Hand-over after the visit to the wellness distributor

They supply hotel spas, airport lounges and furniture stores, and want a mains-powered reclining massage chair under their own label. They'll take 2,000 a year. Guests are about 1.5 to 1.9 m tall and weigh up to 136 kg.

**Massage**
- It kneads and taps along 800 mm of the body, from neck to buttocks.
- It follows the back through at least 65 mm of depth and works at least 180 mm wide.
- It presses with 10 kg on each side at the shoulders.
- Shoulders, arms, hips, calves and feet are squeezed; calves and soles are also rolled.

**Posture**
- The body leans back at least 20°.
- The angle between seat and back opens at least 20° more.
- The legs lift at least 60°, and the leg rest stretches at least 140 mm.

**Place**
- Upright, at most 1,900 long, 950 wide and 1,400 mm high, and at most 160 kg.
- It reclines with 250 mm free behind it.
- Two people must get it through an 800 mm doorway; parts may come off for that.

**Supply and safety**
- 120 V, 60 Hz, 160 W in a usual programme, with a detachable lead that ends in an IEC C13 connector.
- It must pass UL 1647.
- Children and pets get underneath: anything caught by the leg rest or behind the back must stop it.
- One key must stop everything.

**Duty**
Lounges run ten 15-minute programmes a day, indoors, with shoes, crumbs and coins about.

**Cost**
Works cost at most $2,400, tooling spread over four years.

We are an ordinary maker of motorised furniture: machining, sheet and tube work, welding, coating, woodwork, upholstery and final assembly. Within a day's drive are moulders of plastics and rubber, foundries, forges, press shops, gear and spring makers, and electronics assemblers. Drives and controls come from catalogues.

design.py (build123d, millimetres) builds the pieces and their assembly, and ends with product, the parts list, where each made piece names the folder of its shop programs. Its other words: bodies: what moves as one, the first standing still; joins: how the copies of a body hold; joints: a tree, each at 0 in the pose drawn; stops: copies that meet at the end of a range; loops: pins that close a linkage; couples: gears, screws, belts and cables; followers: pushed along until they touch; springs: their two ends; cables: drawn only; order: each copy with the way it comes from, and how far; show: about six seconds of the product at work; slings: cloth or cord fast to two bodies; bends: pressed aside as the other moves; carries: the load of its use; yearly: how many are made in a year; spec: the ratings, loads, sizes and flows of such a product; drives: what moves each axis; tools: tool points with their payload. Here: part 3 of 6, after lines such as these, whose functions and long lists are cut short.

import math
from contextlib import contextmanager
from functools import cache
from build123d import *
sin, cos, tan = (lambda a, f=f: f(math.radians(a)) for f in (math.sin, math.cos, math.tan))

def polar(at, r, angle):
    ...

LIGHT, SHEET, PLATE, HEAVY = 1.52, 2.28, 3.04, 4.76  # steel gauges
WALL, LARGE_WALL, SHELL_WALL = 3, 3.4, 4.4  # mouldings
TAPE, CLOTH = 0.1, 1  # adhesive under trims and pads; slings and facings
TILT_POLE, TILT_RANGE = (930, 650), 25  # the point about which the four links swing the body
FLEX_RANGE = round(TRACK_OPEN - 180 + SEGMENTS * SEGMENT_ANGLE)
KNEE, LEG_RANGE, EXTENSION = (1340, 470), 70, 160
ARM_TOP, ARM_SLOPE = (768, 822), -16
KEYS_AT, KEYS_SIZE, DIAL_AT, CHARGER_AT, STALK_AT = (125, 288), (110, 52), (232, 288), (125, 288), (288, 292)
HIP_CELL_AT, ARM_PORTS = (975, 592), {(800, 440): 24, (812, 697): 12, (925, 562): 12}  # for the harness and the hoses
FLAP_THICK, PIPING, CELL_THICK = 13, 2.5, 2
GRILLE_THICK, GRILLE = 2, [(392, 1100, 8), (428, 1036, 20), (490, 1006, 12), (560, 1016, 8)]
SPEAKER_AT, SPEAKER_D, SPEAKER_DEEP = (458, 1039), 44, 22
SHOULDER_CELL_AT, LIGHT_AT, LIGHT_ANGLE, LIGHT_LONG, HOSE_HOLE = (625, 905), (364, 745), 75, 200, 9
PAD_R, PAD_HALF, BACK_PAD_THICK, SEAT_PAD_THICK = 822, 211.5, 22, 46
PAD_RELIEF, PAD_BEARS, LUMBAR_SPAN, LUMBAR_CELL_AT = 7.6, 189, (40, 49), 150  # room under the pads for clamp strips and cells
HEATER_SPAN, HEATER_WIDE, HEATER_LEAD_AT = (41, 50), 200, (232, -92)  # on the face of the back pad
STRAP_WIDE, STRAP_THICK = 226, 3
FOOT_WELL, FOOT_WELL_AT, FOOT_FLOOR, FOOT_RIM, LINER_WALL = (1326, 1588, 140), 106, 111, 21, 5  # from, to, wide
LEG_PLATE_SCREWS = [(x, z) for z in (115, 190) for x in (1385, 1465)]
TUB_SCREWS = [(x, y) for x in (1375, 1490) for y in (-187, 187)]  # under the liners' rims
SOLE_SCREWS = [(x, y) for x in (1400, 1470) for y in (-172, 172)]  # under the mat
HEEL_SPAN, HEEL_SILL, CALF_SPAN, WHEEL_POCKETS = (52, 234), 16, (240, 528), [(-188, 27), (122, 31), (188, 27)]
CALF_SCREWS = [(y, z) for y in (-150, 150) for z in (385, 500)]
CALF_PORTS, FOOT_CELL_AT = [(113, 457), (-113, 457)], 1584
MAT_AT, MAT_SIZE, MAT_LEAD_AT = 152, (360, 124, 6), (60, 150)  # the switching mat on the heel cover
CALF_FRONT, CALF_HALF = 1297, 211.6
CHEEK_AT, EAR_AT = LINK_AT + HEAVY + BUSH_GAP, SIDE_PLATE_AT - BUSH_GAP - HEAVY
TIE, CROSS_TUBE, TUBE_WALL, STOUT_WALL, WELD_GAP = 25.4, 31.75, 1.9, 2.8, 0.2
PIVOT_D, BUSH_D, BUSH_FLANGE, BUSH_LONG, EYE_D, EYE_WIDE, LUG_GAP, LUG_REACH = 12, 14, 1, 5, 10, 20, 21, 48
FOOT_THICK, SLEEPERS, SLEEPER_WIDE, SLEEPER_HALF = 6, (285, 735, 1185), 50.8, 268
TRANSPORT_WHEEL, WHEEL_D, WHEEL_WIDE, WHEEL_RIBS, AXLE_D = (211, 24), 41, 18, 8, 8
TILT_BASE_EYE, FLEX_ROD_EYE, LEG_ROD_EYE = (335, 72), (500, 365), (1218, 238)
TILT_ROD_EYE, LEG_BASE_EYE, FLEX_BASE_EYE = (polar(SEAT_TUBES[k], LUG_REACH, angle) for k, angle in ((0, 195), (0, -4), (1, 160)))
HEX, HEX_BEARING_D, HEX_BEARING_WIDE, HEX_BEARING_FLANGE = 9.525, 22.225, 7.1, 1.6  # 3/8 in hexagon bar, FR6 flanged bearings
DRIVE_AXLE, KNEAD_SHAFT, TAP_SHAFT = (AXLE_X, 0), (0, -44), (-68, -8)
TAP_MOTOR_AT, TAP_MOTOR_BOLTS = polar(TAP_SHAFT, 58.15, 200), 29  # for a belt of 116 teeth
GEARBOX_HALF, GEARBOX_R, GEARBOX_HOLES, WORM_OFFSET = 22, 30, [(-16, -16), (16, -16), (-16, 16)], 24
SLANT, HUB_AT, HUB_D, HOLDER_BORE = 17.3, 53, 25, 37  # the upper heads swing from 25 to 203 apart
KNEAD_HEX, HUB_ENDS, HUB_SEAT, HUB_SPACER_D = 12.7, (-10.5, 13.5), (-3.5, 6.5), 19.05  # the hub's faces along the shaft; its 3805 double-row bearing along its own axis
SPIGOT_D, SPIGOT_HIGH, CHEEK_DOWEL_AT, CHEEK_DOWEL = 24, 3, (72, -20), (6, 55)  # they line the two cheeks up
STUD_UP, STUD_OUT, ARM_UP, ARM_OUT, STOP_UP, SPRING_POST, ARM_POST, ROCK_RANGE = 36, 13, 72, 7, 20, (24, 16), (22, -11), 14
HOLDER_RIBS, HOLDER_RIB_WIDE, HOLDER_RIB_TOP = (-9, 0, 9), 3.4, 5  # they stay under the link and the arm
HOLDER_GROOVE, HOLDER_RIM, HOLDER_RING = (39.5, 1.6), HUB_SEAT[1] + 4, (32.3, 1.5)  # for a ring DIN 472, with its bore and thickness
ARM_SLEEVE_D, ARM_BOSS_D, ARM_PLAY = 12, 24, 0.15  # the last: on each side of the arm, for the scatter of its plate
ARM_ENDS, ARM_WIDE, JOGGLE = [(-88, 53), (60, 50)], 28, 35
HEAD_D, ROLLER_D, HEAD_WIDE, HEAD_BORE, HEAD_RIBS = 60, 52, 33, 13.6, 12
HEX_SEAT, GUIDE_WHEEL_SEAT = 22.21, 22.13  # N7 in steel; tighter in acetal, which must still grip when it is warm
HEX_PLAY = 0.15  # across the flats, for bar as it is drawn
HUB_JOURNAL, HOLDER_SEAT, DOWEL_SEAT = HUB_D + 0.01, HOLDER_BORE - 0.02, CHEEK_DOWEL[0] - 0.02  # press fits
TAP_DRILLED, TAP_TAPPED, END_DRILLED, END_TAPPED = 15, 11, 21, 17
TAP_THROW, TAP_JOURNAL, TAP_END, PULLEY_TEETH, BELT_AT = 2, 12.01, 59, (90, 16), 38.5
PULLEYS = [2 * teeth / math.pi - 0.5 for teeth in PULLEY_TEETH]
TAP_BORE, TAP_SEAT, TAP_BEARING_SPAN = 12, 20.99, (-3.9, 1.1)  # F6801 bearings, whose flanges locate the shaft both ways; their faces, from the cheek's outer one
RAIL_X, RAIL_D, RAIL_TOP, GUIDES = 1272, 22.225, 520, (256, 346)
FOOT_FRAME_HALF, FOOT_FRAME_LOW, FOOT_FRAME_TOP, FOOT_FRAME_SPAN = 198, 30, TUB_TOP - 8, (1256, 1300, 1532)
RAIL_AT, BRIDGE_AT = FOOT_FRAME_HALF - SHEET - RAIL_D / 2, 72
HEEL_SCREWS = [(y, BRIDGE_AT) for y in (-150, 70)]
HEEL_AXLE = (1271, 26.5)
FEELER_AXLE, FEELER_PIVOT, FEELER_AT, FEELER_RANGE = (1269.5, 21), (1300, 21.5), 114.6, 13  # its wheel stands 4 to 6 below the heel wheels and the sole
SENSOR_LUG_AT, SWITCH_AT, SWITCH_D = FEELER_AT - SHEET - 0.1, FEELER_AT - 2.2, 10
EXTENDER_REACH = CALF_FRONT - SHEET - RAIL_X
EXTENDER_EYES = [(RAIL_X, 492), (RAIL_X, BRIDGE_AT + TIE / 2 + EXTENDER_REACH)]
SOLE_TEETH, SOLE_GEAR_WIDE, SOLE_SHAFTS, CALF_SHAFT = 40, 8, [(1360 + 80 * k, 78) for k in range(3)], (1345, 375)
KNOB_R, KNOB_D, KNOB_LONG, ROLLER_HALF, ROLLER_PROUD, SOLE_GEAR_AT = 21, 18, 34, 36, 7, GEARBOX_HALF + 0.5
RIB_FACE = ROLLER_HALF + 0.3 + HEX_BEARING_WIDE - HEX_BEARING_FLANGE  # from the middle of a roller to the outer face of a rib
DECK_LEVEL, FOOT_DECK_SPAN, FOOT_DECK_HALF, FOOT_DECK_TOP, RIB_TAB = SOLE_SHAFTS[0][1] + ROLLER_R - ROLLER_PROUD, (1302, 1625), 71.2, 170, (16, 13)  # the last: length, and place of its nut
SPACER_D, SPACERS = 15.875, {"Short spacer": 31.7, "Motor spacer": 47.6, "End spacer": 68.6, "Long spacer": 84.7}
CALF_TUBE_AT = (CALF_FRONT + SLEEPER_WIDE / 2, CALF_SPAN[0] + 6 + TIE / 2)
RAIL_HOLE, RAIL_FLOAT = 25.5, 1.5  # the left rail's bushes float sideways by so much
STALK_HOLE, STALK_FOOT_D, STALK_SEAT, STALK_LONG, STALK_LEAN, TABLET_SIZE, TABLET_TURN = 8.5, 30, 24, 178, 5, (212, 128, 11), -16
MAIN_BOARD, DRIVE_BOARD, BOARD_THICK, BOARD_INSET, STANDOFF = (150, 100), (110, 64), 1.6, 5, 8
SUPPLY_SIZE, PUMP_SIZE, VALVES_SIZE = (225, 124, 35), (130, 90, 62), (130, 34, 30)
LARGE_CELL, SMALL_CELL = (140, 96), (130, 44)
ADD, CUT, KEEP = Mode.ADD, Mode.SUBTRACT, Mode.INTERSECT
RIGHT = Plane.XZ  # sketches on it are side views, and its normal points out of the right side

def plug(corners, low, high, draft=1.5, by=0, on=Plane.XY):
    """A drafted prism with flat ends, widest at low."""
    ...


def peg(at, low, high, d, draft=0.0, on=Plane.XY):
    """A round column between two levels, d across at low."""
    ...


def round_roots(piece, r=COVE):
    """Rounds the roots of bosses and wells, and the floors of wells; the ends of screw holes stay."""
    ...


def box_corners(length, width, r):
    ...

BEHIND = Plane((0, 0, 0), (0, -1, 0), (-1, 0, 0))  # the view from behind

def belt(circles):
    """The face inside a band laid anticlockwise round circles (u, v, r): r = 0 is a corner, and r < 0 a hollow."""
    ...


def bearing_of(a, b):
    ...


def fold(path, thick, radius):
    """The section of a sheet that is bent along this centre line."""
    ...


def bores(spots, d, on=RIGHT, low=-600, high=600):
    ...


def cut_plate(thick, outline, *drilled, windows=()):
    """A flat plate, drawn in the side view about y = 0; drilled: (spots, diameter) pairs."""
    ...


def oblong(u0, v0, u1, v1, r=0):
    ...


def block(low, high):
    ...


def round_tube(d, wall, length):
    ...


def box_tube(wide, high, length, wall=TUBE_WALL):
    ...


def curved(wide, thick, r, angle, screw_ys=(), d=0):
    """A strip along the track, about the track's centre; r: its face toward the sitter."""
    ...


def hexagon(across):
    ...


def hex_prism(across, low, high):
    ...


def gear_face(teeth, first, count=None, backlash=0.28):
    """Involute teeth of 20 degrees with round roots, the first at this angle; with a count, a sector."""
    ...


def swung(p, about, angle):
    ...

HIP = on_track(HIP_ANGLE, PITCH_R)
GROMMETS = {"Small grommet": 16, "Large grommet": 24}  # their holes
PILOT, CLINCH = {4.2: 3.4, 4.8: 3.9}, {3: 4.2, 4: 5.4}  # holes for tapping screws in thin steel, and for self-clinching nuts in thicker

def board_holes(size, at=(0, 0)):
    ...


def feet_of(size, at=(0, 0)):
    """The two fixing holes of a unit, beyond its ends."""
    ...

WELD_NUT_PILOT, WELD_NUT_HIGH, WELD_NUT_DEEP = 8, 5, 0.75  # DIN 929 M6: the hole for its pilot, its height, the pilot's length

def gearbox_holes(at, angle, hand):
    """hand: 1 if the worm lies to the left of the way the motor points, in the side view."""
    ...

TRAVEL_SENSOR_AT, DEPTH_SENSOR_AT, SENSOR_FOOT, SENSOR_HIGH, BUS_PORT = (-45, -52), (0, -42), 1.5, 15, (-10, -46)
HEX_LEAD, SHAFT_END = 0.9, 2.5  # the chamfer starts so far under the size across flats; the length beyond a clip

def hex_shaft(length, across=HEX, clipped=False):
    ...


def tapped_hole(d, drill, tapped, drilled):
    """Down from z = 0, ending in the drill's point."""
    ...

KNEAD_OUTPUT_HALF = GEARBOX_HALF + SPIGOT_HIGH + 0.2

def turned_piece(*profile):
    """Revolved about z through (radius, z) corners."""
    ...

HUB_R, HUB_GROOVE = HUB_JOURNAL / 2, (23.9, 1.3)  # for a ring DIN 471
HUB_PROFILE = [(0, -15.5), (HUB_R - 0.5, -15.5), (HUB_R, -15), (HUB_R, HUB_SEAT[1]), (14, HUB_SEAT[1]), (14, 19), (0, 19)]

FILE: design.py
def make_slant_hub():
    """Its flange takes the outward push of kneading; both ends are square to the shaft."""
    with BuildPart() as hub:
        add(turned_piece(*HUB_PROFILE))
        add(sleeve(HUB_GROOVE[0], 2 * HUB_D, HUB_SEAT[0] - HUB_GROOVE[1], HUB_SEAT[0]), mode=CUT)
        add(Rot(0, SLANT, 0) * peg((0, 0), *HUB_ENDS, 2 * HUB_D), mode=KEEP)
        add(Rot(0, SLANT, 0) * hex_prism(KNEAD_HEX + HEX_PLAY, -20, 20), mode=CUT)
    return hub.part


ARM_SLEEVE = (8.1, ARM_SLEEVE_D - 0.04, PLATE + 2 * ARM_PLAY)  # bore, outside, length


def make_arm_sleeve():
    """The arm rocks on it, between the holder's boss and a wide washer."""
    return sleeve(*ARM_SLEEVE[:2], 0, ARM_SLEEVE[2])


HOLDER_HOLES = {(0, STUD_UP): 5, (0, ARM_UP): 8, (0, ARM_UP + STOP_UP): 3.97, SPRING_POST: 3.97, (-SPRING_POST[0], SPRING_POST[1]): 3.97}


def arm_holder_casting():
    """It rides on a slant hub; y runs up to the arm's pivot, z outward."""
    posts = [(way * SPRING_POST[0], SPRING_POST[1]) for way in (-1, 1)]
    with BuildPart() as holder:
        with BuildSketch(Plane.XY.offset(-5.5)):
            add(belt([(0, 0, 22.5), (*posts[1], 6), (0, ARM_UP + STOP_UP, 8), (*posts[0], 6)]))
        extrude(amount=4, taper=2)
        for at, d, top in (((0, 0), 44, HOLDER_RIM), ((0, STUD_UP), 10, STUD_OUT - 6), ((0, ARM_UP), ARM_BOSS_D, ARM_OUT - ARM_PLAY), ((0, ARM_UP + STOP_UP), 9.4, ARM_OUT - 0.6), *((p, 9.4, 5) for p in posts)):
            add(peg(at, -2, top, d, -2))
        with BuildSketch(Plane.XY.offset(-2)):
            add([belt(oblong(x - HOLDER_RIB_WIDE / 2, 18, x + HOLDER_RIB_WIDE / 2, ARM_UP + (0 if x else STOP_UP))) for x in HOLDER_RIBS])
        extrude(amount=HOLDER_RIB_TOP + 2, taper=2)
        add([peg((0, 0), HUB_SEAT[0], HOLDER_RIM + 1, HOLDER_BORE - 0.95, 2), peg((0, 0), -6, -3, HOLDER_BORE - 3.7, 2), *(peg(at, -6, 8, d - 1.8, 2) for at, d in HOLDER_HOLES.items())], mode=CUT)
    return holder.part


def make_arm_holder():
    with BuildPart() as holder:
        add(arm_holder_casting())
        add([peg((0, 0), HUB_SEAT[0], HOLDER_RIM + 1, HOLDER_SEAT), *(peg(at, -6, 8, d) for at, d in HOLDER_HOLES.items())], mode=CUT)
        add(peg((0, 0), HUB_SEAT[1], HUB_SEAT[1] + HOLDER_GROOVE[1], HOLDER_GROOVE[0]), mode=CUT)
    return holder.part


@cache
def make_right_massage_arm():
    """A boomerang about its pivot hole, with both ends joggled outward for the heads."""
    roots = []
    with BuildPart() as arm:
        for end, room in zip(ARM_ENDS, (HEAD_D, ROLLER_D)):
            reach, angle = math.hypot(*end), bearing_of((0, 0), end)
            top = reach - room / 2 - 4
            foot = top - JOGGLE * tan(15)
            along = Plane((0, 0, 0), (cos(angle), sin(angle), 0), (sin(angle), -cos(angle), 0))
            with BuildSketch(along):
                add(fold([(0, PLATE / 2), (foot, PLATE / 2), (top, JOGGLE + PLATE / 2), (reach, JOGGLE + PLATE / 2)], PLATE, 3.2))
            extrude(amount=ARM_WIDE / 2, both=True)
            add(peg(end, JOGGLE, JOGGLE + PLATE, ARM_WIDE))
            roots.append((*polar((0, 0), foot - ARM_WIDE / 2 - 8, angle), ARM_WIDE / 2 - 1))
        with BuildSketch():
            add(belt([(0, 0, 19), (*ARM_POST, 6), roots[1], (0, STOP_UP, 11), roots[0]]))
        extrude(amount=PLATE)
        with BuildSketch():
            add(belt([(0, STOP_UP, 2.02), (*polar((0, 0), STOP_UP, 90 - ROCK_RANGE / 2), 2.3), (*polar((0, 0), STOP_UP, 90 - ROCK_RANGE), 2.02)][::-1]))
        extrude(amount=PLATE, mode=CUT)
        bores([(0, 0)], ARM_SLEEVE_D, Plane.XY)
        bores(ARM_ENDS, AXLE_D, Plane.XY)
        bores([ARM_POST], 3.97, Plane.XY)
    return arm.part


def make_left_massage_arm():
    with BuildPart() as arm:
        add(make_right_massage_arm().solid().mirror(Plane.YZ))
    return arm.part


def make_massage_head():
    with BuildPart() as head:
        add(ball(HEAD_D - 4))
        with PolarLocations(HEAD_D / 2 - 4, HEAD_RIBS):
            add(peg((0, 0), 7, 20, 8, -6))
    return head.part


def ball(d):
    return turned_piece((HEAD_BORE / 2, 0), (d / 2 - 6, 0), (d / 2 - 2, 2.5), (d / 2, 7), (d / 2 - 0.4, 19), (d / 2 - 3, 26), (d / 2 - 7, 31), (d / 2 - 12, HEAD_WIDE), (10, HEAD_WIDE), (9.5, HEAD_WIDE - 6), (HEAD_BORE / 2, HEAD_WIDE - 6))


def make_lower_roller():
    return ball(ROLLER_D)


def make_tapping_shaft():
    """The balls of the links are screwed to its ends off centre, opposite each other."""
    r = TAP_JOURNAL / 2
    with BuildPart() as shaft:
        add(turned_piece((0, -TAP_END), (r - 0.5, -TAP_END), (r, 0.5 - TAP_END), (r, TAP_END - 0.5), (r - 0.5, TAP_END), (0, TAP_END)))
        for way in (-1, 1):
            bores([(0, way * TAP_THROW)], 5, Plane.XY, way * TAP_END, way * (TAP_END - TAP_TAPPED))
            add(Rot(90 - 90 * way, 0, 0) * Pos(0, TAP_THROW, 0) * turned_piece((0, TAP_END - TAP_DRILLED), (2.1, TAP_END - TAP_DRILLED + 1.26), (2.1, TAP_END), (0, TAP_END)), mode=CUT)
    return shaft.part


# ---------------------------------------------------------------- leg frames and rollers
CALF_BOARD_AT, CALF_VALVES_AT, CALF_HOLES = (85, 432), (-102, 440), [(way * y, z) for y, z in ((50, 485), (114, 320)) for way in (-1, 1)]


def make_calf_plate():
    return cut_plate(SHEET, oblong(-EAR_AT, CALF_SPAN[0] + 6, EAR_AT, CALF_SPAN[1] - 4, 4), (CALF_SCREWS + feet_of(VALVES_SIZE, CALF_VALVES_AT), CLINCH[4]), (board_holes(DRIVE_BOARD, CALF_BOARD_AT), 4.2), (CALF_HOLES, GROMMETS["Large grommet"]))


def make_calf_cheek():
    back, (x, z) = CALF_FRONT - SHEET, CALF_TUBE_AT
    return cut_plate(HEAVY, [(back, z - TIE / 2, 0), (x + SLEEPER_WIDE / 2 + 2, z - TIE / 2, 0), (*CALF_SHAFT, 26), (*KNEE, 20), (back, 490, 0)], ([KNEE], BUSH_D), ([CALF_SHAFT], HEX_SEAT))


def make_calf_tube():
    return box_tube(SLEEPER_WIDE, TIE, 2 * EAR_AT)


def make_fin_blade():
    low = CALF_TUBE_AT[1] + TIE / 2
    return cut_plate(PLATE, [(CALF_FRONT, low, 0), (1400, low, 0), (1515, 305, 20), (1472, 462, 20), (CALF_FRONT, 502, 0)], ([KNEE, CALF_SHAFT], 28))


def rail_bracket(slot):
    with BuildPart() as bracket:
        with BuildSketch(RIGHT):
            add(fold([(RAIL_X - 18, GUIDES[0]), (CALF_FRONT - SHEET - PLATE / 2, GUIDES[0]), (CALF_FRONT - SHEET - PLATE / 2, GUIDES[1]), (RAIL_X - 18, GUIDES[1])], PLATE, 3.2))
        extrude(amount=19, both=True)
        with BuildSketch():
            with Locations((RAIL_X, 0)):
                SlotCenterToCenter(slot, RAIL_HOLE, rotation=90) if slot else Circle(RAIL_HOLE / 2)
        extrude(amount=RAIL_TOP, mode=CUT)
    return bracket.part


def make_guide_bracket():
    return rail_bracket(0)


def make_floating_bracket():
    """Its slots take up what the two weldments differ in width."""
    return rail_bracket(2 * RAIL_FLOAT)


def make_leg_lever():
    back = CALF_FRONT - SHEET
    return cut_plate(HEAVY, [(*LEG_ROD_EYE, 13), (1243, 238, 0), (back, CALF_TUBE_AT[1] - TIE / 2, 0), (back, 306, 0), (1255, 290, 6)], ([LEG_ROD_EYE], EYE_D))


def make_extender_lug():
    return cut_plate(HEAVY, [(0, 0, 10), (EXTENDER_REACH, -10, 0), (EXTENDER_REACH, 10, 0)], ([(0, 0)], EYE_D))


def make_motor_bracket():
    return cut_plate(SHEET, oblong(CALF_FRONT - CALF_SHAFT[0], FOOT_FRAME_LOW + SHEET - SOLE_SHAFTS[0][1], 26, 26), ([(0, 0)], 18), (gearbox_holes((0, 0), 90, -1), 4.5))


DRIVER_WAY, SOLE_MOTOR_SCREWS = 7, gearbox_holes(SOLE_SHAFTS[0], 90, -1)  # a straight driver reaches them through the frame and the ribs


def make_foot_frame():
    rear, start, end = FOOT_FRAME_SPAN
    middle, low, high = FOOT_FRAME_HALF - SHEET / 2, FOOT_FRAME_LOW + SHEET / 2, FOOT_FRAME_TOP - SHEET / 2
    with BuildPart() as frame:
        with BuildSketch(Plane.YZ.offset(start)):
            add(fold([(17 - middle, high), (-middle, high), (-middle, low), (middle, low), (middle, high), (middle - 17, high)], SHEET, 2.5))
        extrude(amount=end - start)
        for side in (-1, 1):
            with BuildSketch(RIGHT.offset(side * middle)):
                add(belt([(rear + 11, HEEL_AXLE[1], 11), (start - 12, 22, 6), (start - 4, 42, 0), (start + 1, 42, 0), (start + 1, high - 10, 0), (rear + 6, high - 16, 6)]))
            extrude(amount=SHEET / 2, both=True)
        with BuildSketch(RIGHT):  # the ribs are reamed in line through these, and the shafts pushed in
            with Locations(SOLE_SHAFTS[:2]):
                Circle(12)
            add(belt([(*SOLE_SHAFTS[2], 12), (end + 12, SOLE_SHAFTS[2][1], 12)]))
        extrude(amount=FOOT_FRAME_HALF, both=True, mode=CUT)
        bores([HEEL_AXLE], AXLE_D)
        bores(LEG_PLATE_SCREWS, 5.4)
        bores(SOLE_MOTOR_SCREWS, DRIVER_WAY)
        bores(TUB_SCREWS, CLINCH[4], Plane.XY, high - 5, high + 5)
        bores(SOLE_SCREWS, CLINCH[4], Plane.XY, low - 5, low + 5)
    return frame.part


def make_foot_bridge():
    with BuildPart() as bridge:
        add(box_tube(TIE, TIE, 2 * (FOOT_FRAME_HALF - SHEET)))
        bores([(y, 0) for y, _ in HEEL_SCREWS], PILOT[4.2], BEHIND, 0, TIE)
        bores([(0, SWITCH_AT)], SWITCH_D, Plane.XY)  # M10 x 1 through both walls
    return bridge.part


def make_leg_rail():
    return round_tube(RAIL_D, STOUT_WALL, RAIL_TOP - BRIDGE_AT - TIE / 2)


def make_heel_guard():
    half = FOOT_FRAME_HALF - SHEET
    return cut_plate(LIGHT, oblong(-half, FOOT_FRAME_LOW, half, 135))


def make_sensor_lug():
    """The feeler's lever hangs on it."""
    x = FEELER_PIVOT[0]
    return cut_plate(SHEET, [(*FEELER_PIVOT, 7.5), (x + 18, FOOT_FRAME_LOW - 8, 0), (x + 18, FOOT_FRAME_LOW, 0), (x, FOOT_FRAME_LOW, 0)], ([FEELER_PIVOT], AXLE_D))


FEELER_BOSS = 9


def make_feeler_lever():
    """Its tail rests under the foot frame; as the wheel rises, it pushes the switch in until its horn meets the heel guard."""
    x, z = FEELER_PIVOT
    horn = swung((FOOT_FRAME_SPAN[1] - LIGHT - 3, z + 17), FEELER_PIVOT, FEELER_RANGE)
    with BuildSketch() as outline:
        add([belt([(*FEELER_AXLE, FEELER_BOSS), (x, z, 7)]), belt([(x, z, 6.5), (x + 13, FOOT_FRAME_LOW - 3, 3)]), belt([(x - 13, z, 6), (*horn, 3)])])
    return cut_plate(SHEET, outline.sketch, ([FEELER_AXLE], AXLE_D), ([FEELER_PIVOT], AXLE_D + 0.1))


RIB_AT = RIB_FACE - PLATE / 2
FOOT_DECK_SCREWS = [(FOOT_DECK_SPAN[0] + RIB_TAB[0] / 2, way * RIB_AT + RIB_TAB[1]) for way in (-1, 1)]


def make_deck_rib():
    """Two stand under each deck, and carry the bearings close beside the rollers."""
    start, low, top = FOOT_DECK_SPAN[0], FOOT_FRAME_LOW + SHEET, DECK_LEVEL - SHEET
    tab, relief = start + RIB_TAB[0], top - 10
    with BuildPart() as rib_:
        with BuildSketch(Plane.YZ.offset(start)):
            add(fold([(0, low), (0, top - PLATE / 2), (RIB_TAB[1] + 8, top - PLATE / 2)], PLATE, 3.2))
        extrude(amount=RIB_TAB[0])
        with BuildSketch(RIGHT):
            Polygon((tab, low), (FOOT_FRAME_SPAN[2], low), (1570, top - 8), (1570, top), (tab + 4, top), (tab + 4, relief), (tab, relief), align=None)
            for x, z in SOLE_MOTOR_SCREWS:
                add(belt([(x, z, DRIVER_WAY / 2), (x, top + 1, DRIVER_WAY / 2)]) if z > relief else Pos(x, z) * Circle(DRIVER_WAY / 2, mode=Mode.PRIVATE), mode=CUT)
        extrude(amount=PLATE / 2, both=True)
        bores(SOLE_SHAFTS, HEX_SEAT)
        bores([(start + RIB_TAB[0] / 2, RIB_TAB[1])], CLINCH[4], Plane.XY)
    return rib_.part


def make_foot_deck():
    """The floor of a well, on which the sitter may stand: the knobs come up through its windows, and its sides back the walls that the cells push against."""
    (start, end), half, level = FOOT_DECK_SPAN, FOOT_DECK_HALF + SHEET / 2, DECK_LEVEL - SHEET / 2
    with BuildPart() as deck:
        with BuildSketch(Plane.YZ.offset(start)):
            add(fold([(-half, FOOT_DECK_TOP), (-half, level), (half, level), (half, FOOT_DECK_TOP)], SHEET, 2.5))
        extrude(amount=end - start)
        with BuildSketch(Plane.XY.offset(level)):
            with Locations([(x, 0) for x, _ in SOLE_SHAFTS]):
                RectangleRounded(47, 2 * ROLLER_HALF + 2, 3)
        extrude(amount=SHEET, both=True, mode=CUT)
        bores(FOOT_DECK_SCREWS, 4.8, Plane.XY)
        bores([(FOOT_CELL_AT, 0)], HOSE_HOLE, Plane.XY)
    return deck.part


def spacer(name):
    return sleeve(SPACER_D - 2 * TUBE_WALL, SPACER_D, 0, SPACERS[name])


def make_short_spacer():
    return spacer("Short spacer")


def make_motor_spacer():
    return spacer("Motor spacer")


def make_end_spacer():
    return spacer("End spacer")


def make_long_spacer():
    return spacer("Long spacer")


def clipped_shaft(face):
    """face: the outer face of the plate that holds its last bearing."""
    return hex_shaft(2 * (face + HEX_BEARING_FLANGE + 0.1 + CLIPS[EYE_D][3] + 0.05 + SHAFT_END), clipped=True)


def make_sole_shaft():
    return clipped_shaft(FOOT_WELL_AT + RIB_FACE)


def make_calf_shaft():
    return clipped_shaft(EAR_AT + HEAVY)


def make_sole_gear():
    with BuildPart() as gear:
        with BuildSketch():
            add(gear_face(SOLE_TEETH, 0, backlash=0.35))
        extrude(amount=SOLE_GEAR_WIDE)
        add(turned_piece((8.4, 3), (34.9, 3), (35.1, SOLE_GEAR_WIDE), (8.2, SOLE_GEAR_WIDE)), mode=CUT)
        round_roots(gear.part)
        add(hex_prism(HEX + HEX_PLAY, 0, SOLE_GEAR_WIDE), mode=CUT)
    return gear.part


def make_knob_roller():
    """Four hollow knobs on each side of a flange, staggered, on a long hub whose bore opens toward its ends."""
    bore, sides = HEX + HEX_PLAY, (Rot(0, 0, 0), Rot(0, 0, 45) * Rot(180, 0, 0))
    knob = turned_piece((0, 0), (KNOB_D / 2, 0), (KNOB_D / 2 - 0.5, KNOB_LONG - 4), (KNOB_D / 2 - 4, KNOB_LONG), (0, KNOB_LONG))
    hollow = turned_piece((0, -2), (KNOB_D / 2 - 2.6, -2), (KNOB_D / 2 - 3.1, KNOB_LONG - 5), (KNOB_D / 2 - 5.2, KNOB_LONG - 2.6), (0, KNOB_LONG - 2.6))
    spots = [side * Rot(0, 0, 90 * k) * Pos(KNOB_R, 0, 0) for side in sides for k in range(4)]
    with BuildPart() as roller:
        add([peg((0, 0), 0, way * high, d, -draft) for way in (-1, 1) for high, d, draft in ((2, 2 * KNOB_R + 6, 2), (ROLLER_HALF, 15.6, 0.6))])
        add([at * knob for at in spots])
        add([at * hollow for at in spots], mode=CUT)
        for way in (-1, 1):
            loft([Pos(0, 0, way * z) * hexagon(bore + more) for z, more in ((0, 0), (ROLLER_HALF, 0.7))], ruled=True, mode=CUT)
    return roller.part


# ---------------------------------------------------------------- tablet mount, strap and grille
STALK_TILT = -ARM_SLOPE + STALK_LEAN  # from square to the arm top
STALK_GRIP = 2 * STALK_SEAT + (WALL + 2 * TAPE) / cos(STALK_TILT)  # two feet and the wall between them
STALK_THREAD, KNUCKLE_THREAD = (-62, -46), 11.5  # M8 at both ends
STALK_PROFILE = [(0, STALK_THREAD[0]), (3.2, STALK_THREAD[0]), (4, STALK_THREAD[0] + 0.8), (4, 0), (9, 0), (5.5, STALK_LONG - 12), (4, STALK_LONG - 12), (4, STALK_LONG + 1.5), (3.5, STALK_LONG + 2), (0, STALK_LONG + 2)]


def make_stalk():
    return turned_piece(*STALK_PROFILE)


def make_stalk_foot():
    """z is the stalk's axis; its sole lies on the slope of the arm top. A second one, upside down, seats the nut."""
    with BuildPart() as foot:
        add(turned_piece((4.2, 0), (STALK_FOOT_D / 2 - 3, 0), (STALK_FOOT_D / 2 - 1, -40), (STALK_FOOT_D / 2 - 3.8, -40), (STALK_FOOT_D / 2 - 5.6, -3), (7.2, -3), (6.8, -40), (4.6, -40)))
        split(bisect_by=Plane(Pos(0, 0, -STALK_SEAT) * Rot(0, STALK_TILT, 0)))
    return foot.part


STRAP_PATH, STRAP_R = [(17.9, 1046), (119.3, 1247.1), (384, 1156.5)], 36


def make_pillow_strap():
    with BuildPart() as strap:
        with BuildSketch(RIGHT):
            add(fold(STRAP_PATH, STRAP_THICK, STRAP_R))
        extrude(amount=STRAP_WIDE / 2, both=True)
    return strap.part


def make_speaker_grille():
    return cut_plate(GRILLE_THICK, GRILLE)


# ---------------------------------------------------------------- pins, clips and screws
PINS = {"Pivot pin": (PIVOT_D, 10), "Clevis pin": (EYE_D, 30.8), "Wheel pin": (AXLE_D, 20.8), "Transport pin": (AXLE_D, 25), "Idler pin": (AXLE_D, 20.8), "Feeler pin": (AXLE_D, 5)}  # hole, grip
CLIPS = {PIVOT_D: ("Large clip", 10, 20, 1.2), EYE_D: ("Middle clip", 8, 16, 1), AXLE_D: ("Small clip", 7, 14, 0.9)}  # DIN 6799: groove, outside, thickness
PIN_HEAD, PIN_END = 2, {PIVOT_D: 2.2, EYE_D: 1.8, AXLE_D: 1.5}  # beyond the groove
PIN_PLAY = {PIVOT_D: 0.1, EYE_D: 0.25, AXLE_D: 0.1}  # a clevis pin passes two lugs that are welded on singly


def pin_profile(name):
    d, grip = PINS[name]
    _, groove, _, clip = CLIPS[d]
    r, head, back = (d - PIN_PLAY[d]) / 2, d / 2 + 2.5, -grip - clip - 0.05
    end = back - PIN_END[d]
    return [(0, PIN_HEAD), (head - 0.4, PIN_HEAD), (head, PIN_HEAD - 0.4), (head, 0), (r, 0), (r, -grip), (groove / 2, -grip), (groove / 2, back), (r, back), (r, end + 0.5), (r - 0.5, end), (0, end)]


def make_pivot_pin():
    return turned_piece(*pin_profile("Pivot pin"))


def make_clevis_pin():
    return turned_piece(*pin_profile("Clevis pin"))


def make_wheel_pin():
    return turned_piece(*pin_profile("Wheel pin"))


def make_transport_pin():
    return turned_piece(*pin_profile("Transport pin"))


def make_idler_pin():
    """Its head is welded to the chassis all round."""
    return turned_piece(*pin_profile("Idler pin"))


def make_feeler_pin():
    return turned_piece(*pin_profile("Feeler pin"))


HEAD_PIN_LONG, HEAD_PIN_TAPPED, HEAD_PIN_DRILLED = 32.2, 9, 12
HEAD_PIN = [*pin_profile("Idler pin")[:5], (3.95, 0.4 - HEAD_PIN_LONG), (3.55, -HEAD_PIN_LONG), (0, -HEAD_PIN_LONG)]


def make_head_pin():
    """Its head is welded to the arm; a screw and washer in its tip keep the ball on."""
    with BuildPart() as pin:
        add(turned_piece(*HEAD_PIN))
        add(Pos(0, 0, -HEAD_PIN_LONG) * Rot(180, 0, 0) * tapped_hole(4, 3.3, HEAD_PIN_TAPPED, HEAD_PIN_DRILLED), mode=CUT)
    return pin.part


def sleeve(bore, d, low, high):
    return turned_piece((bore / 2, low), (d / 2, low), (d / 2, high), (bore / 2, high))


def e_clip(d):
    _, groove, outside, thick = CLIPS[d]
    with BuildPart() as clip:
        add(sleeve(groove, outside, 0, thick))
        add(block((0, -0.42 * groove, 0), (outside, 0.42 * groove, thick)), mode=CUT)
    return clip.part


def make_large_clip():
    return e_clip(PIVOT_D)


def make_middle_clip():
    return e_clip(EYE_D)


def make_small_clip():
    return e_clip(AXLE_D)


def tapping_screw(d, length):
    with BuildPart() as screw:
        add(turned_piece((0, -length), (0.1 * d, -length), (d / 2, 0.8 * d - length), (d / 2, 0), (0.95 * d, 0), (0.95 * d, 0.48 * d), (0.62 * d, 0.83 * d), (0, 0.83 * d)))
        add([block((-a * d, -b * d, 0.4 * d), (a * d, b * d, d)) for a, b in ((0.45, 0.1), (0.1, 0.45))], mode=CUT)
    return screw.part


def machine_screw(d, length, head, high, key):
    with BuildPart() as screw:
        add(turned_piece((0, -length), (0.38 * d, -length), (d / 2, 0.12 * d - length), (d / 2, 0), (head / 2, 0), (head / 2, 0.9 * high), (0.45 * head, high), (0, high)))
        add(hex_prism(key, 0.45 * high, high), mode=CUT)
    return screw.part


def make_unit_screw():
    return tapping_screw(4.2, 9.5)


def make_boss_screw():
    return tapping_screw(4.2, 13)


def make_shell_screw():
    return tapping_screw(4.2, 19)


def make_cover_screw():
    return tapping_screw(4.8, 13)


def make_side_screw():
    return tapping_screw(6.3, 55)


def make_frame_screw():
    return machine_screw(4, 8, 7.6, 2.2, 2.5)


def make_tie_screw():
    return machine_screw(5, 30, 9.5, 2.75, 3)


def make_strip_screw():
    return machine_screw(5, 8, 9.5, 2.75, 3)


def clinch_nut(thread, d, high):
    """Its body stands on the sheet, z = 0."""
    return turned_piece((thread / 2, -0.9), (CLINCH[thread] / 2, -0.9), (CLINCH[thread] / 2, 0), (d / 2, 0), (d / 2, high), (thread / 2, high))


def make_frame_nut():
    return clinch_nut(4, 7.9, 2)


def make_sensor_nut():
    return clinch_nut(3, 6.3, 1.5)


def make_gearbox_screw():
    return machine_screw(4, 10, 7, 4, 3)


def make_link_screw():
    return machine_screw(5, 20, 8.5, 5, 4)


def make_hub_screw():
    return machine_screw(6, 16, 10, 6, 5)


def make_post_bolt():
    return machine_screw(6, 110, 10, 6, 5)

def make_post_nut():
    """A weld nut; it stands on the work, z = 0."""
    with BuildPart() as nut:
        add([hex_prism(11, 0, WELD_NUT_HIGH), peg((0, 0), -WELD_NUT_DEEP, 1, WELD_NUT_PILOT - 0.1)])
        bores([(0, 0)], 6, Plane.XY)
    return nut.part


def make_arm_screw():
    return machine_screw(8, 16, 14, 4.4, 5)


def make_post_screw():
    return tapping_screw(4.2, 38)


WASHERS = {4: (4.3, 12, 1), 6: (6.4, 18, 1.6), 8: (8.4, 24, 2)}  # ISO 7093: bore, outside, thickness


def washer(thread):
    bore, d, thick = WASHERS[thread]
    return sleeve(bore, d, 0, thick)


def make_head_washer():
    return washer(4)


def make_hub_washer():
    return washer(6)


def make_arm_washer():
    return washer(8)


def make_hub_ring():
    with BuildPart() as ring_:
        add(sleeve(HUB_GROOVE[0], 29.9, 0, 1.2))
        add(block((0, -1.5, 0), (HUB_D, 1.5, 1.2)), mode=CUT)
    return ring_.part


def make_holder_ring():
    bore, thick = HOLDER_RING
    with BuildPart() as ring_:
        add(sleeve(bore, HOLDER_GROOVE[0], 0, thick))
        add(block((0, -5, 0), (HOLDER_BORE, 5, thick)), mode=CUT)
    return ring_.part


def make_cheek_dowel():
    r, long = CHEEK_DOWEL[0] / 2, CHEEK_DOWEL[1]
    return turned_piece((0, 0), (r - 0.4, 0), (r, 0.6), (r, long - 0.6), (r - 0.4, long), (0, long))


def make_board_screw():
    return machine_screw(3, 6, 5.6, 2.4, 2)


def make_standoff():
    return sleeve(3, 4.2, 0, STANDOFF)


def make_stalk_nut():
    with BuildPart() as nut:
        add(hex_prism(13, 0, 6.8))
        bores([(0, 0)], 8, Plane.XY)
    return nut.part


STALK_WASHER = WASHERS[8][2]


def make_stalk_washer():
    return washer(8)


def grommet(name):
    """In a sheet that stands on z = 0."""
    r, low, high = GROMMETS[name] / 2, -1.5, SHEET + 1.5
    return turned_piece((r - 2, low), (r + 1.5, low), (r + 1.5, 0), (r, 0), (r, SHEET), (r + 1.5, SHEET), (r + 1.5, high), (r - 2, high))


def make_small_grommet():
    return grommet("Small grommet")


def make_large_grommet():
    return grommet("Large grommet")


def make_tube_plug():
    bore = TIE - 2 * STOUT_WALL + 0.06
    with BuildPart() as cap:
        add([slab((TIE, TIE), 1.2, 3.9), slab((bore, bore), 10, 1.2, -10)])
        add(slab((bore - 4, bore - 4), 10, 1, -10.5), mode=CUT)
    return cap.part


def grooved_stud(length):
    """ISO 8746: its round head stands on z = 0."""
    return turned_piece((0, -length), (1.6, -length), (2, 0.4 - length), (2, 0), (3.5, 0), (3.1, 1.3), (1.8, 2.2), (0, 2.4))


def make_stop_dowel():
    return turned_piece((0, 0), (1.6, 0), (2, 0.4), (2, 15.6), (1.6, 16), (0, 16))


def make_long_stud():
    return grooved_stud(20)


def make_short_stud():
    return grooved_stud(10)


# ---------------------------------------------------------------- bushes and bearings
def make_pivot_bush():
    """Its flange stands on z = 0."""
    bore, r = PIVOT_D / 2 + 0.025, BUSH_D / 2
    return turned_piece((bore, -BUSH_LONG), (r, -BUSH_LONG), (r, 0), (r + 3, 0), (r + 3, BUSH_FLANGE), (bore, BUSH_FLANGE))


def make_rail_bush():
    """Slit, so that its barb clips through the bracket."""
    bore, r, barb = RAIL_D / 2 + 0.25, RAIL_HOLE / 2 - 0.05, -PLATE - 0.1
    with BuildPart() as bush:
        add(turned_piece((bore, barb - 6), (r - 0.4, barb - 6), (r + 0.45, barb), (r, barb), (r, 0), (r + 1.6, 0), (r + 1.6, 1), (bore, 1)))
        add(block((-1.5, 0, -12), (1.5, 20, 9)), mode=CUT)
    return bush.part


HEAD_FLANGE = 1.5


def make_head_bush():
    bore, long = AXLE_D / 2 + 0.19, HEAD_WIDE - 6
    return turned_piece((bore, 0), (HEAD_BORE / 2 + 0.05, 0), (HEAD_BORE / 2 + 0.3, long), (9.2, long), (9.25, long + HEAD_FLANGE), (bore, long + HEAD_FLANGE), (bore - 0.14, long / 2))


def make_hex_bearing_inner():
    with BuildPart() as inner:
        add(peg((0, 0), HEX_BEARING_FLANGE - HEX_BEARING_WIDE, HEX_BEARING_FLANGE, 15))
        add(hex_prism(HEX + HEX_PLAY, -10, 10), mode=CUT)
    return inner.part


def make_hex_bearing_outer():
    r, low = HEX_BEARING_D / 2, HEX_BEARING_FLANGE - HEX_BEARING_WIDE
    return turned_piece((7.55, low), (r, low), (r, 0), (r + 1.2, 0), (r + 1.2, HEX_BEARING_FLANGE), (7.55, HEX_BEARING_FLANGE))


def make_hub_bearing_inner():
    return sleeve(HUB_D, 30.4, *HUB_SEAT)


def make_hub_bearing_outer():
    return sleeve(30.5, HOLDER_BORE, *HUB_SEAT)


def make_tapping_bearing_inner():
    return sleeve(TAP_BORE, 14.9, *TAP_BEARING_SPAN)


def make_tapping_bearing_outer():
    low, high = TAP_BEARING_SPAN
    return turned_piece((7.5, low), (10.5, low), (10.5, 0), (11.5, 0), (11.5, high), (7.5, high))


# ---------------------------------------------------------------- actuators and motors
def span(base, rod, about, angle):
    """An actuator's length as drawn, and at the other end of its travel."""
    return math.dist(base, rod), math.dist(base, swung(rod, about, angle))


RAMS = {"Tilt": span(TILT_BASE_EYE, TILT_ROD_EYE, TILT_POLE, TILT_RANGE), "Flex": span(FLEX_BASE_EYE, FLEX_ROD_EYE, HIP, FLEX_RANGE), "Leg": span(LEG_BASE_EYE, LEG_ROD_EYE, KNEE, LEG_RANGE),
        "Extension": (math.dist(*EXTENDER_EYES), math.dist(*EXTENDER_EYES) + EXTENSION)}
ROD_D, ROD_NUT, ROD_OUT = 22, 20, 36  # the rod, the length of its nut, and from its eye to the end of the nut's room
LENGTHWISE = Plane.YZ


def ram_eye(way):
    with BuildPart() as eye:
        add(cut_plate(EYE_WIDE, [(0, 0, 11), (way * 25, -way * 6, 0), (way * 25, way * 6, 0)], ([(0, 0)], EYE_D + 0.05)))
    return eye.part


def ram_case(name, slim=False):
    """x runs from its eye toward the rod's."""
    short, long = sorted(RAMS[name])
    with BuildPart() as case:
        add(ram_eye(1))
        add(peg((0, 0), 24, short - ROD_OUT + 10, 32, 0, LENGTHWISE))
        if slim:
            add(peg((0, 0), 24, 130, 36, 0, LENGTHWISE))
        else:
            add(cut_plate(46, oblong(24, -26, 92, 26, 12)))
            add([peg((58, 0), 0, -92, 48, 0, RIGHT), peg((58, 0), 0, -102, 36, 0, RIGHT)])
        add([peg((0, 0), short - ROD_OUT - ROD_NUT - (long - short), short - ROD_OUT, 27, 0, LENGTHWISE), peg((0, 0), short - ROD_OUT - 1, short, ROD_D + 0.2, 0, LENGTHWISE)], mode=CUT)
    return case.part


def ram_rod(name):
    stroke = abs(RAMS[name][1] - RAMS[name][0])
    with BuildPart() as rod:
        add(ram_eye(-1))
        add([peg((0, 0), -24, -ROD_OUT - stroke - 1, ROD_D, 0, LENGTHWISE), peg((0, 0), -ROD_OUT - stroke, -ROD_OUT - stroke - ROD_NUT, 26.8, 0, LENGTHWISE)])
    return rod.part


def make_tilt_actuator():
    return ram_case("Tilt")


def make_tilt_rod():
    return ram_rod("Tilt")


def make_flex_actuator():
    return ram_case("Flex")


def make_flex_rod():
    return ram_rod("Flex")


def make_leg_actuator():
    return ram_case("Leg")


def make_leg_rod():
    return ram_rod("Leg")


def make_extension_actuator():
    return ram_case("Extension", slim=True)


def make_extension_rod():
    return ram_rod("Extension")


GEARMOTOR_LONG, GEARBOX_TAPPED = 112, 10


@cache
def make_gearmotor():
    """In the side view: the output lies along y, and the motor points along x."""
    with BuildPart() as case:
        add(peg((0, 0), -GEARBOX_HALF, GEARBOX_HALF, 2 * GEARBOX_R, 0, RIGHT))
        add([peg((0, WORM_OFFSET), *ends, d, 0, LENGTHWISE) for ends, d in (((-24, 34), 24), ((32, GEARMOTOR_LONG - 10), 42), ((40, GEARMOTOR_LONG), 34))])
        bores([(0, 0)], 17.1)
        bores([(0, 0)], 30.2, RIGHT, -5.1, 5.1)
        for way in (-1, 1):
            bores(GEARBOX_HOLES, 4, RIGHT, way * GEARBOX_HALF, way * (GEARBOX_HALF - GEARBOX_TAPPED))
    return case.part


def make_gearmotor_output():
    with BuildPart() as output:
        add([peg((0, 0), 0.5 - GEARBOX_HALF, GEARBOX_HALF - 0.5, 17), peg((0, 0), -5, 5, 30)])
        add(hex_prism(HEX + HEX_PLAY, -30, 30), mode=CUT)
    return output.part


def make_depth_motor():
    """The same case with a second stage of gears."""
    return make_gearmotor()


def make_depth_output():
    return make_gearmotor_output()


def make_kneading_motor():
    with BuildPart() as case:
        add([make_gearmotor(), *(peg((0, 0), way * 10, way * (GEARBOX_HALF + SPIGOT_HIGH), SPIGOT_D - 0.03, 0, RIGHT) for way in (-1, 1))])
        bores([(0, 0)], 20.1)
    return case.part


def make_kneading_output():
    with BuildPart() as output:
        add([peg((0, 0), -KNEAD_OUTPUT_HALF, KNEAD_OUTPUT_HALF, 20), peg((0, 0), -5, 5, 30)])
        add(hex_prism(KNEAD_HEX + HEX_PLAY, -30, 30), mode=CUT)
    return output.part


TAP_MOTOR_SHAFT = 5


def make_tapping_motor():
    with BuildPart() as motor:
        add(turned_piece((2.6, 4.5), (8.75, 4.5), (8.75, 0), (21, 0), (21, -64), (19, -66), (0, -66), (0, -58.1), (15.1, -58.1), (15.1, -7.9), (2.6, -7.9)))
        bores([(way * TAP_MOTOR_BOLTS / 2, 0) for way in (-1, 1)], 4, Plane.XY, 0, -6.5)
    return motor.part


def make_tapping_rotor():
    return turned_piece((0, 22), (TAP_MOTOR_SHAFT / 2, 22), (TAP_MOTOR_SHAFT / 2, -8), (15, -8), (15, -58), (0, -58))


SET_SCREW_AT, SET_SCREW_LONG = -7.4, 4


def pulley(d, shaft):
    """Its hub is as thick as the set screw is long."""
    r, bore, hub, end = d / 2, shaft / 2 + 0.01, shaft / 2 + SET_SCREW_LONG, SET_SCREW_AT - 2.9
    with BuildPart() as wheel:
        add(turned_piece((bore, end), (hub, end), (hub, -4.5), (r + 2, -4.5), (r + 2, -3.5), (r, -3.5), (r, 3.5), (r + 2, 3.5), (r + 2, 4.5), (bore, 4.5)))
        bores([(0, SET_SCREW_AT)], 3, LENGTHWISE, 0, -hub - 1)
    return wheel.part


def make_large_pulley():
    return pulley(PULLEYS[0], TAP_JOURNAL)


def make_small_pulley():
    return pulley(PULLEYS[1], TAP_MOTOR_SHAFT)


def make_set_screw():
    with BuildPart() as screw:
        add(turned_piece((0, -SET_SCREW_LONG), (1, -SET_SCREW_LONG), (1.5, 0.5 - SET_SCREW_LONG), (1.5, 0), (0, 0)))
        add(hex_prism(1.5, -2, 0), mode=CUT)
    return screw.part


def make_tapping_belt():
    run = lambda over: belt([(*TAP_SHAFT, PULLEYS[0] / 2 + over), (*TAP_MOTOR_AT, PULLEYS[1] / 2 + over)])
    return cut_plate(6, run(1.4), windows=[run(0.02)])


def axial(at, y, way, angle=0):
    """A place whose z runs across the chair, to the left (1) or right (-1); its x lies at this angle in the side view."""
    return Location(Plane((at[0], y, at[1]), (cos(angle), 0, sin(angle)), (0, way, 0)))


def hub_frame(side):
    """On the carriage: the middle of a slant hub, leaning outward."""
    return axial(KNEAD_SHAFT, side * HUB_AT, side, 90 + 90 * side) * Rot(SLANT, 0, 0)


STUD = (hub_frame(1) * Pos(0, STUD_UP, STUD_OUT)).position
TAP_FRAME = axial(TAP_SHAFT, 0, 1, bearing_of(TAP_SHAFT, (STUD.X, STUD.Z)))
BALL_D, BALL_HALF = 12, 6


def eccentric(side):
    return TAP_FRAME * Pos(0, side * TAP_THROW, side * (TAP_END + BALL_HALF)) * Rot(90 - 90 * side, 0, 0)


ROD_LINK = (STUD - eccentric(1).position).length


def make_rod_link():
    with BuildPart() as link:
        add([peg((x, 0), -2, 2, 17) for x in (0, ROD_LINK)] + [peg((0, 0), 10, ROD_LINK - 10, 5, 0, LENGTHWISE), block((7, -2, -2), (ROD_LINK - 7, 2, 2))])
        add([Pos(x, 0, 0) * Solid.make_sphere(BALL_D / 2 + 0.04) for x in (0, ROD_LINK)], mode=CUT)
    return link.part


def make_rod_ball():
    with BuildPart() as ball_:
        Sphere(BALL_D / 2)
        Cylinder(3.5, 2 * BALL_HALF)
        bores([(0, 0)], 5.1, Plane.XY)
    return ball_.part


SPRING_ENDS = [SPRING_POST, (ARM_POST[0], ARM_UP + ARM_POST[1])]
STUD_HEADS = ARM_OUT + 10
SPRING_COILS, SPRING_D, SPRING_WIRE, SPRING_UP, SPRING_FITTED, SPRING_FREE = 28, 6, 0.9, 13.9, math.dist(*SPRING_ENDS) - 4, 35


def make_arm_spring():
    return sleeve(SPRING_D - 2 * SPRING_WIRE, SPRING_D, 0, SPRING_FITTED)


# ---------------------------------------------------------------- boards, air and controls
def slab(size, thick, r, low=0):
    return Solid.extrude(Pos(0, 0, low) * belt(oblong(-size[0] / 2, -size[1] / 2, size[0] / 2, size[1] / 2, r)), (0, 0, thick))


def bare_board(size):
    with BuildPart() as board:
        add(slab(size, BOARD_THICK, 0))
        bores(board_holes(size), 3.2, Plane.XY)
    return board.part


def make_main_board():
    return bare_board(MAIN_BOARD)


def make_drive_board():
    return bare_board(DRIVE_BOARD)


UNIT_FOOT = 2


def boxed_unit(size, *more):
    """A bought unit on a foot with a hole at each end."""
    with BuildPart() as unit:
        add([slab((size[0] + 30, 24), UNIT_FOOT, 4), *more])
        bores(feet_of(size), 4.6, Plane.XY)
    return unit.part


def make_power_supply():
    return boxed_unit(SUPPLY_SIZE, slab(SUPPLY_SIZE, SUPPLY_SIZE[2], 2))


def make_air_pump():
    length, wide, high = PUMP_SIZE
    return boxed_unit(PUMP_SIZE, slab((length, wide - 30), 12, 6), peg((0, high - 26), -length / 2, 10, 52, 0, LENGTHWISE), block((8, -wide / 2, 0), (length / 2, wide / 2, high)))


def make_valve_bank():
    length, wide, high = VALVES_SIZE
    return boxed_unit(VALVES_SIZE, slab(VALVES_SIZE, 12, 2), *(peg(((k - 2.5) * length / 6, 0), 10, high, 19) for k in range(6)))


def make_mains_inlet():
    """z runs out of the panel."""
    with BuildPart() as inlet:
        add([slab((51, 31), 3, 2), slab((47.3, 27.3), 26, 0, -26), block((-5, -14.2, -LIGHT - 2), (5, 14.2, -LIGHT - 0.05))])
        add(block((-21, -9, -14), (3, 9, 3)), mode=CUT)
        add([block((x - 1, z - 2, -14), (x + 1, z + 2, -2)) for x, z in ((-16, -2), (-9, 2), (-2, -2))] + [block((11, -8, 3), (21, 8, 6))])
    return inlet.part


BOOT_LONG = 40


def make_inlet_boot():
    """It is pushed over the back of the inlet, and closes round the sheathed lead."""
    with BuildPart() as boot:
        add(slab((50.3, 30.3), BOOT_LONG - 5, 1.5, -BOOT_LONG))
        add([slab((47.3, 27.3), BOOT_LONG, 0, 1.5 - BOOT_LONG), peg((0, 0), 0, -BOOT_LONG, 7), peg((-16, 0), 0, -BOOT_LONG, 3)], mode=CUT)
    return boot.part


TAG_THICK, TAG_LONG = 0.8, 18


def make_earth_stud():
    return turned_piece((0, 0), (2, 0), (2, 9.5), (1.5, 10), (0, 10))


def make_earth_nut():
    with BuildPart() as nut:
        add(hex_prism(7, 0, 3.2))
        bores([(0, 0)], 4, Plane.XY)
    return nut.part


def make_earth_tag():
    with BuildPart() as tag:
        add([sleeve(4.3, 9, 0, TAG_THICK), block((3, -2, 0), (TAG_LONG, 2, TAG_THICK)), block((9, -2, 0), (TAG_LONG, 2, 4))])
    return tag.part


def patch(size, thick, r):
    with BuildPart() as piece:
        add(slab(size, thick, r))
    return piece.part


def make_large_cell():
    return patch(LARGE_CELL, CELL_THICK, 16)


def make_small_cell():
    return patch(SMALL_CELL, CELL_THICK, 12)


def make_flap_hinge():
    return patch((90, 14), CELL_THICK, 2)


def make_calf_heater():
    return patch((110, 40), CELL_THICK, 4)


def make_lumbar_cell():
    return curved(80, CELL_THICK, PAD_R - TAPE - CELL_THICK, LUMBAR_SPAN[1] - LUMBAR_SPAN[0])


def make_lumbar_heater():
    return curved(HEATER_WIDE, CELL_THICK, PAD_R - CELL_THICK, HEATER_SPAN[1] - HEATER_SPAN[0])


def make_speaker():
    r = SPEAKER_D / 2
    return turned_piece((0, 0), (r - 8, 0), (r - 8, 9), (r, SPEAKER_DEEP - 3), (r, SPEAKER_DEEP), (r - 3, SPEAKER_DEEP), (5, 14), (0, 16))


def make_light_strip():
    return patch((LIGHT_LONG, 8), 2, 0)


def make_limit_sensor():
    with BuildPart() as sensor:
        add([block((-6, -5, 0), (6, 19, SENSOR_FOOT)), block((-6, 9, 0), (6, 19, SENSOR_HIGH))])
        bores([(0, 0)], 3.2, Plane.XY)
    return sensor.part


SWITCH_LONG, SWITCH_STROKE, PLUNGER_D = TIE + 10, 8, 6
PLUNGER_OUT = BRIDGE_AT - TIE / 2 - FEELER_AXLE[1] - FEELER_BOSS


def make_feeler_switch():
    """Its threaded barrel ends at z = 0, where the plunger comes out."""
    with BuildPart() as switch:
        add([peg((0, 0), 0, TIE, SWITCH_D), hex_prism(13, TIE, SWITCH_LONG)])
        add([peg((0, 0), 0, 6, PLUNGER_D + 0.1), peg((0, 0), 6, 10 + SWITCH_STROKE, 7.6)], mode=CUT)
    return switch.part


def make_feeler_plunger():
    r = PLUNGER_D / 2
    return turned_piece((0, -PLUNGER_OUT), (r, -PLUNGER_OUT), (r, 6.2), (3.75, 6.2), (3.75, 10), (0, 10))


def make_safety_mat():
    return patch(MAT_SIZE[:2], MAT_SIZE[2], 10)


def make_deck_sensor():
    with BuildPart() as sensor:
        add(plug(box_corners(22, 44, 6), 0, 3, 30))
        add([peg((0, y), 2, 4, 7) for y in (-9, 9)], mode=CUT)
    return sensor.part


def make_side_coupling():
    """It snaps into a wall that lies just below z = 0; its plug, on the far side, is drawn with it"""
    r = next(iter(ARM_PORTS.values())) / 2
    return turned_piece((0, -22), (r - 1, -22), (r - 1, -WALL - 2), (r + 0.5, -WALL - 0.05), (r - 0.05, -WALL - 0.05), (r - 0.05, 0), (r + 2, 0), (r + 2, 5), (0, 5))


def make_track_magnet():
    return turned_piece((0, 0), (3, 0), (3, 2), (0, 2))


def make_keypad():
    with BuildPart() as keys:
        add(slab(KEYS_SIZE, 4, 14))
        add([peg((x, y), 4, 5, 12) for x in (-38, -19, 0, 19) for y in (-11, 11)] + [peg((40, 0), 4, 6, 16)])
    return keys.part


def make_dial():
    return turned_piece((0, 0), (22, 0), (22, 2), (17, 3), (17, 11), (15.5, 12.5), (0, 12.5))


def make_charger():
    return patch((96, 50), 3, 12)


def make_tablet():
    """z is the way its back looks, and y is up."""
    with BuildPart() as tablet:
        add(slab(TABLET_SIZE, TABLET_SIZE[2], 7, -TABLET_SIZE[2]))
        chamfer(tablet.edges().group_by(Axis.Z)[-1], 3)
        add(slab((172, 108), 0.4, 1, -TABLET_SIZE[2]), mode=CUT)
        add([peg((-68 + 4 * a, 4 * b), -1, 0, 2) for a in (-1, 0, 1) for b in range(-2, 3) if abs(a) + abs(b) < 3], mode=CUT)
    return tablet.part


KNUCKLE_NECK, KNUCKLE_BALL, CLAMP_BEHIND = 20, 15, 10


def make_tablet_clamp():
    """A spring jaw round the tablet's back with the socket of the ball joint, about the middle of the ball."""
    _, high, thick = TABLET_SIZE
    h, back = high / 2 + 1.5, 1.5 - CLAMP_BEHIND
    with BuildPart() as clamp:
        with BuildSketch(Plane.YZ):
            add(fold([(5 - h, back - thick - 3), (-h, back - thick - 3), (-h, back), (h, back), (h, back - thick - 3), (h - 5, back - thick - 3)], 3, 0.2))
        extrude(amount=26, both=True)
        add(peg((0, 0), back, 3.5, 30, -4))
        Sphere(KNUCKLE_BALL / 2 + 0.02, mode=CUT)
    return clamp.part


def make_tablet_knuckle():
    """z is the stalk's axis, and the ball stands behind it."""
    ball_at = Pos(polar((0, 0), KNUCKLE_NECK, 180 + TABLET_TURN))
    with BuildPart() as knuckle:
        Sphere(13)
        add([ball_at * Solid.make_sphere(KNUCKLE_BALL / 2), Solid.make_cylinder(3.5, KNUCKLE_NECK, Plane((0, 0, 0), z_dir=ball_at.position))])
        split(bisect_by=Plane.XY.offset(-12))
        add([peg((0, 0), -13, 3, 8), peg((0, 0), -13, 2.5 - KNUCKLE_THREAD, 8.5)], mode=CUT)
    return knuckle.part


# ---------------------------------------------------------------- fitting: every copy with its place, body, joins and way in
# "glue" is retaining compound on shafts and bearing seats, and adhesive tape under trims, cells and pads. Machine screws go in with thread locker.
PLACES, BODIES, JOINS, STEPS = {}, {"base": []}, [], [[]]
JOINTS, LOOPS, COUPLES, FOLLOWERS, SPRINGS, STOPS, DRIVES = [], [], [], [], [], [], []
SIDES = {-1: "Right", 1: "Left"}
UP, FORE, LEFT = Vector(0, 0, 1), Vector(1, 0, 0), Vector(0, 1, 0)
TOGETHER = "with the copy before"


def numbers(v):
    return [round(c, 3) for c in (v.position if isinstance(v, Location) else v)]


def way_of(frame, *local):
    return (frame * Pos(*local)).position - frame.position


def way_in(come):
    if isinstance(come, Vector):
        return {"from": numbers(come.normalized()), "travel": round(come.length)}
    return {"path": [numbers(v) for v in come]} if isinstance(come, list) else come or {}


def fit(piece, body, at=Location(), come=None, **joins):
    """come: the move from its place outward, a list of moves, or a length along the piece's own z."""
    PLACES.setdefault(piece, []).append(at)
    copy = f"{piece}-{len(PLACES[piece])}"
    BODIES.setdefault(body, []).append(copy)
    JOINS.extend([copy, other, how] for how, others in joins.items() for other in ([others] if isinstance(others, str) else others))
    if come is TOGETHER:
        STEPS[-1][-1]["put"].append(copy)
    else:
        STEPS[-1].append({"put": [copy], **way_in(way_of(at, 0, 0, come) if isinstance(come, (int, float)) else come)})
    return copy


@contextmanager
def bench(name, come):
    """What is fitted in here is built aside, and then put on as one."""
    STEPS.append([])
    yield
    steps = STEPS.pop()
    STEPS[-1] += [{"group": name, "steps": steps}, {"put": ["@" + name], **way_in(come)}]


def side_view(y, at=(0, 0), angle=0):
    return Pos(at[0], y, at[1]) * Rot(0, -angle, 0)


def hinge(moves, on, frame, name=None, **more):
    JOINTS.append({"name": name or moves, "type": "hinge", "on": on, "moves": moves, "at": numbers(frame), "axis": [round(c, 6) for c in way_of(frame, 0, 0, 1)], **more})


def drive(joint, by, rated, speed, overload=1.2):
    """The drivers limit each motor to 3 A, which sets the peak; the speed is that without load."""
    locks = joint in ("tilt", "flex", "leg lift", "extension", "travel", "depth")
    DRIVES.append({"joint": joint, "by": list(by), "rated": round(rated, 1), "peak": round(rated * overload, 1), "speed": round(speed, 1), "brake": locks})


def screws(piece, body, frame, spots, level, come=24):
    """Heads bear at this level of the frame, and look along its z."""
    for p in spots:
        fit(piece, body, frame * Pos(*p[:2], level(*p) if callable(level) else level), come)


def clinch(body, sheet, frame, spots=((0, 0),), level=0, piece="Frame nut"):
    """The nuts stand at this level of the frame, and their z looks away from the sheet."""
    for p in spots:
        fit(piece, body, frame * Pos(*p, level), 8, press=sheet)


def fit_clip(d, body, groove, clip_from=0):
    """groove: on the axis, at the flank that the clip's underside faces."""
    seat = groove * Pos(0, 0, 0.025) * Rot(0, 0, clip_from + 180)
    fit(CLIPS[d][0], body, seat, way_of(seat, -18, 0, 0))


def clip_pin(piece, body, frame):
    d, grip = PINS[piece]
    fit_clip(d, body, frame * Pos(0, 0, -grip - CLIPS[d][3] - 0.05))


def pinned(piece, body, frame):
    fit(piece, body, frame, PINS[piece][1] + 8)
    clip_pin(piece, body, frame)


def fit_washered(kind, screw, thread, body, frame):
    """A screw on a wide washer; frame: the face that the washer bears on."""
    fit(kind + " washer", body, frame, 12)
    fit(screw, body, frame * Pos(0, 0, WASHERS[thread][2]), 24)


def fit_unit(piece, size, body, frame):
    copy = fit(piece, body, frame, 80)
    screws("Unit screw" if body == "base" else "Frame screw", body, frame, feet_of(size), UNIT_FOOT)
    return copy
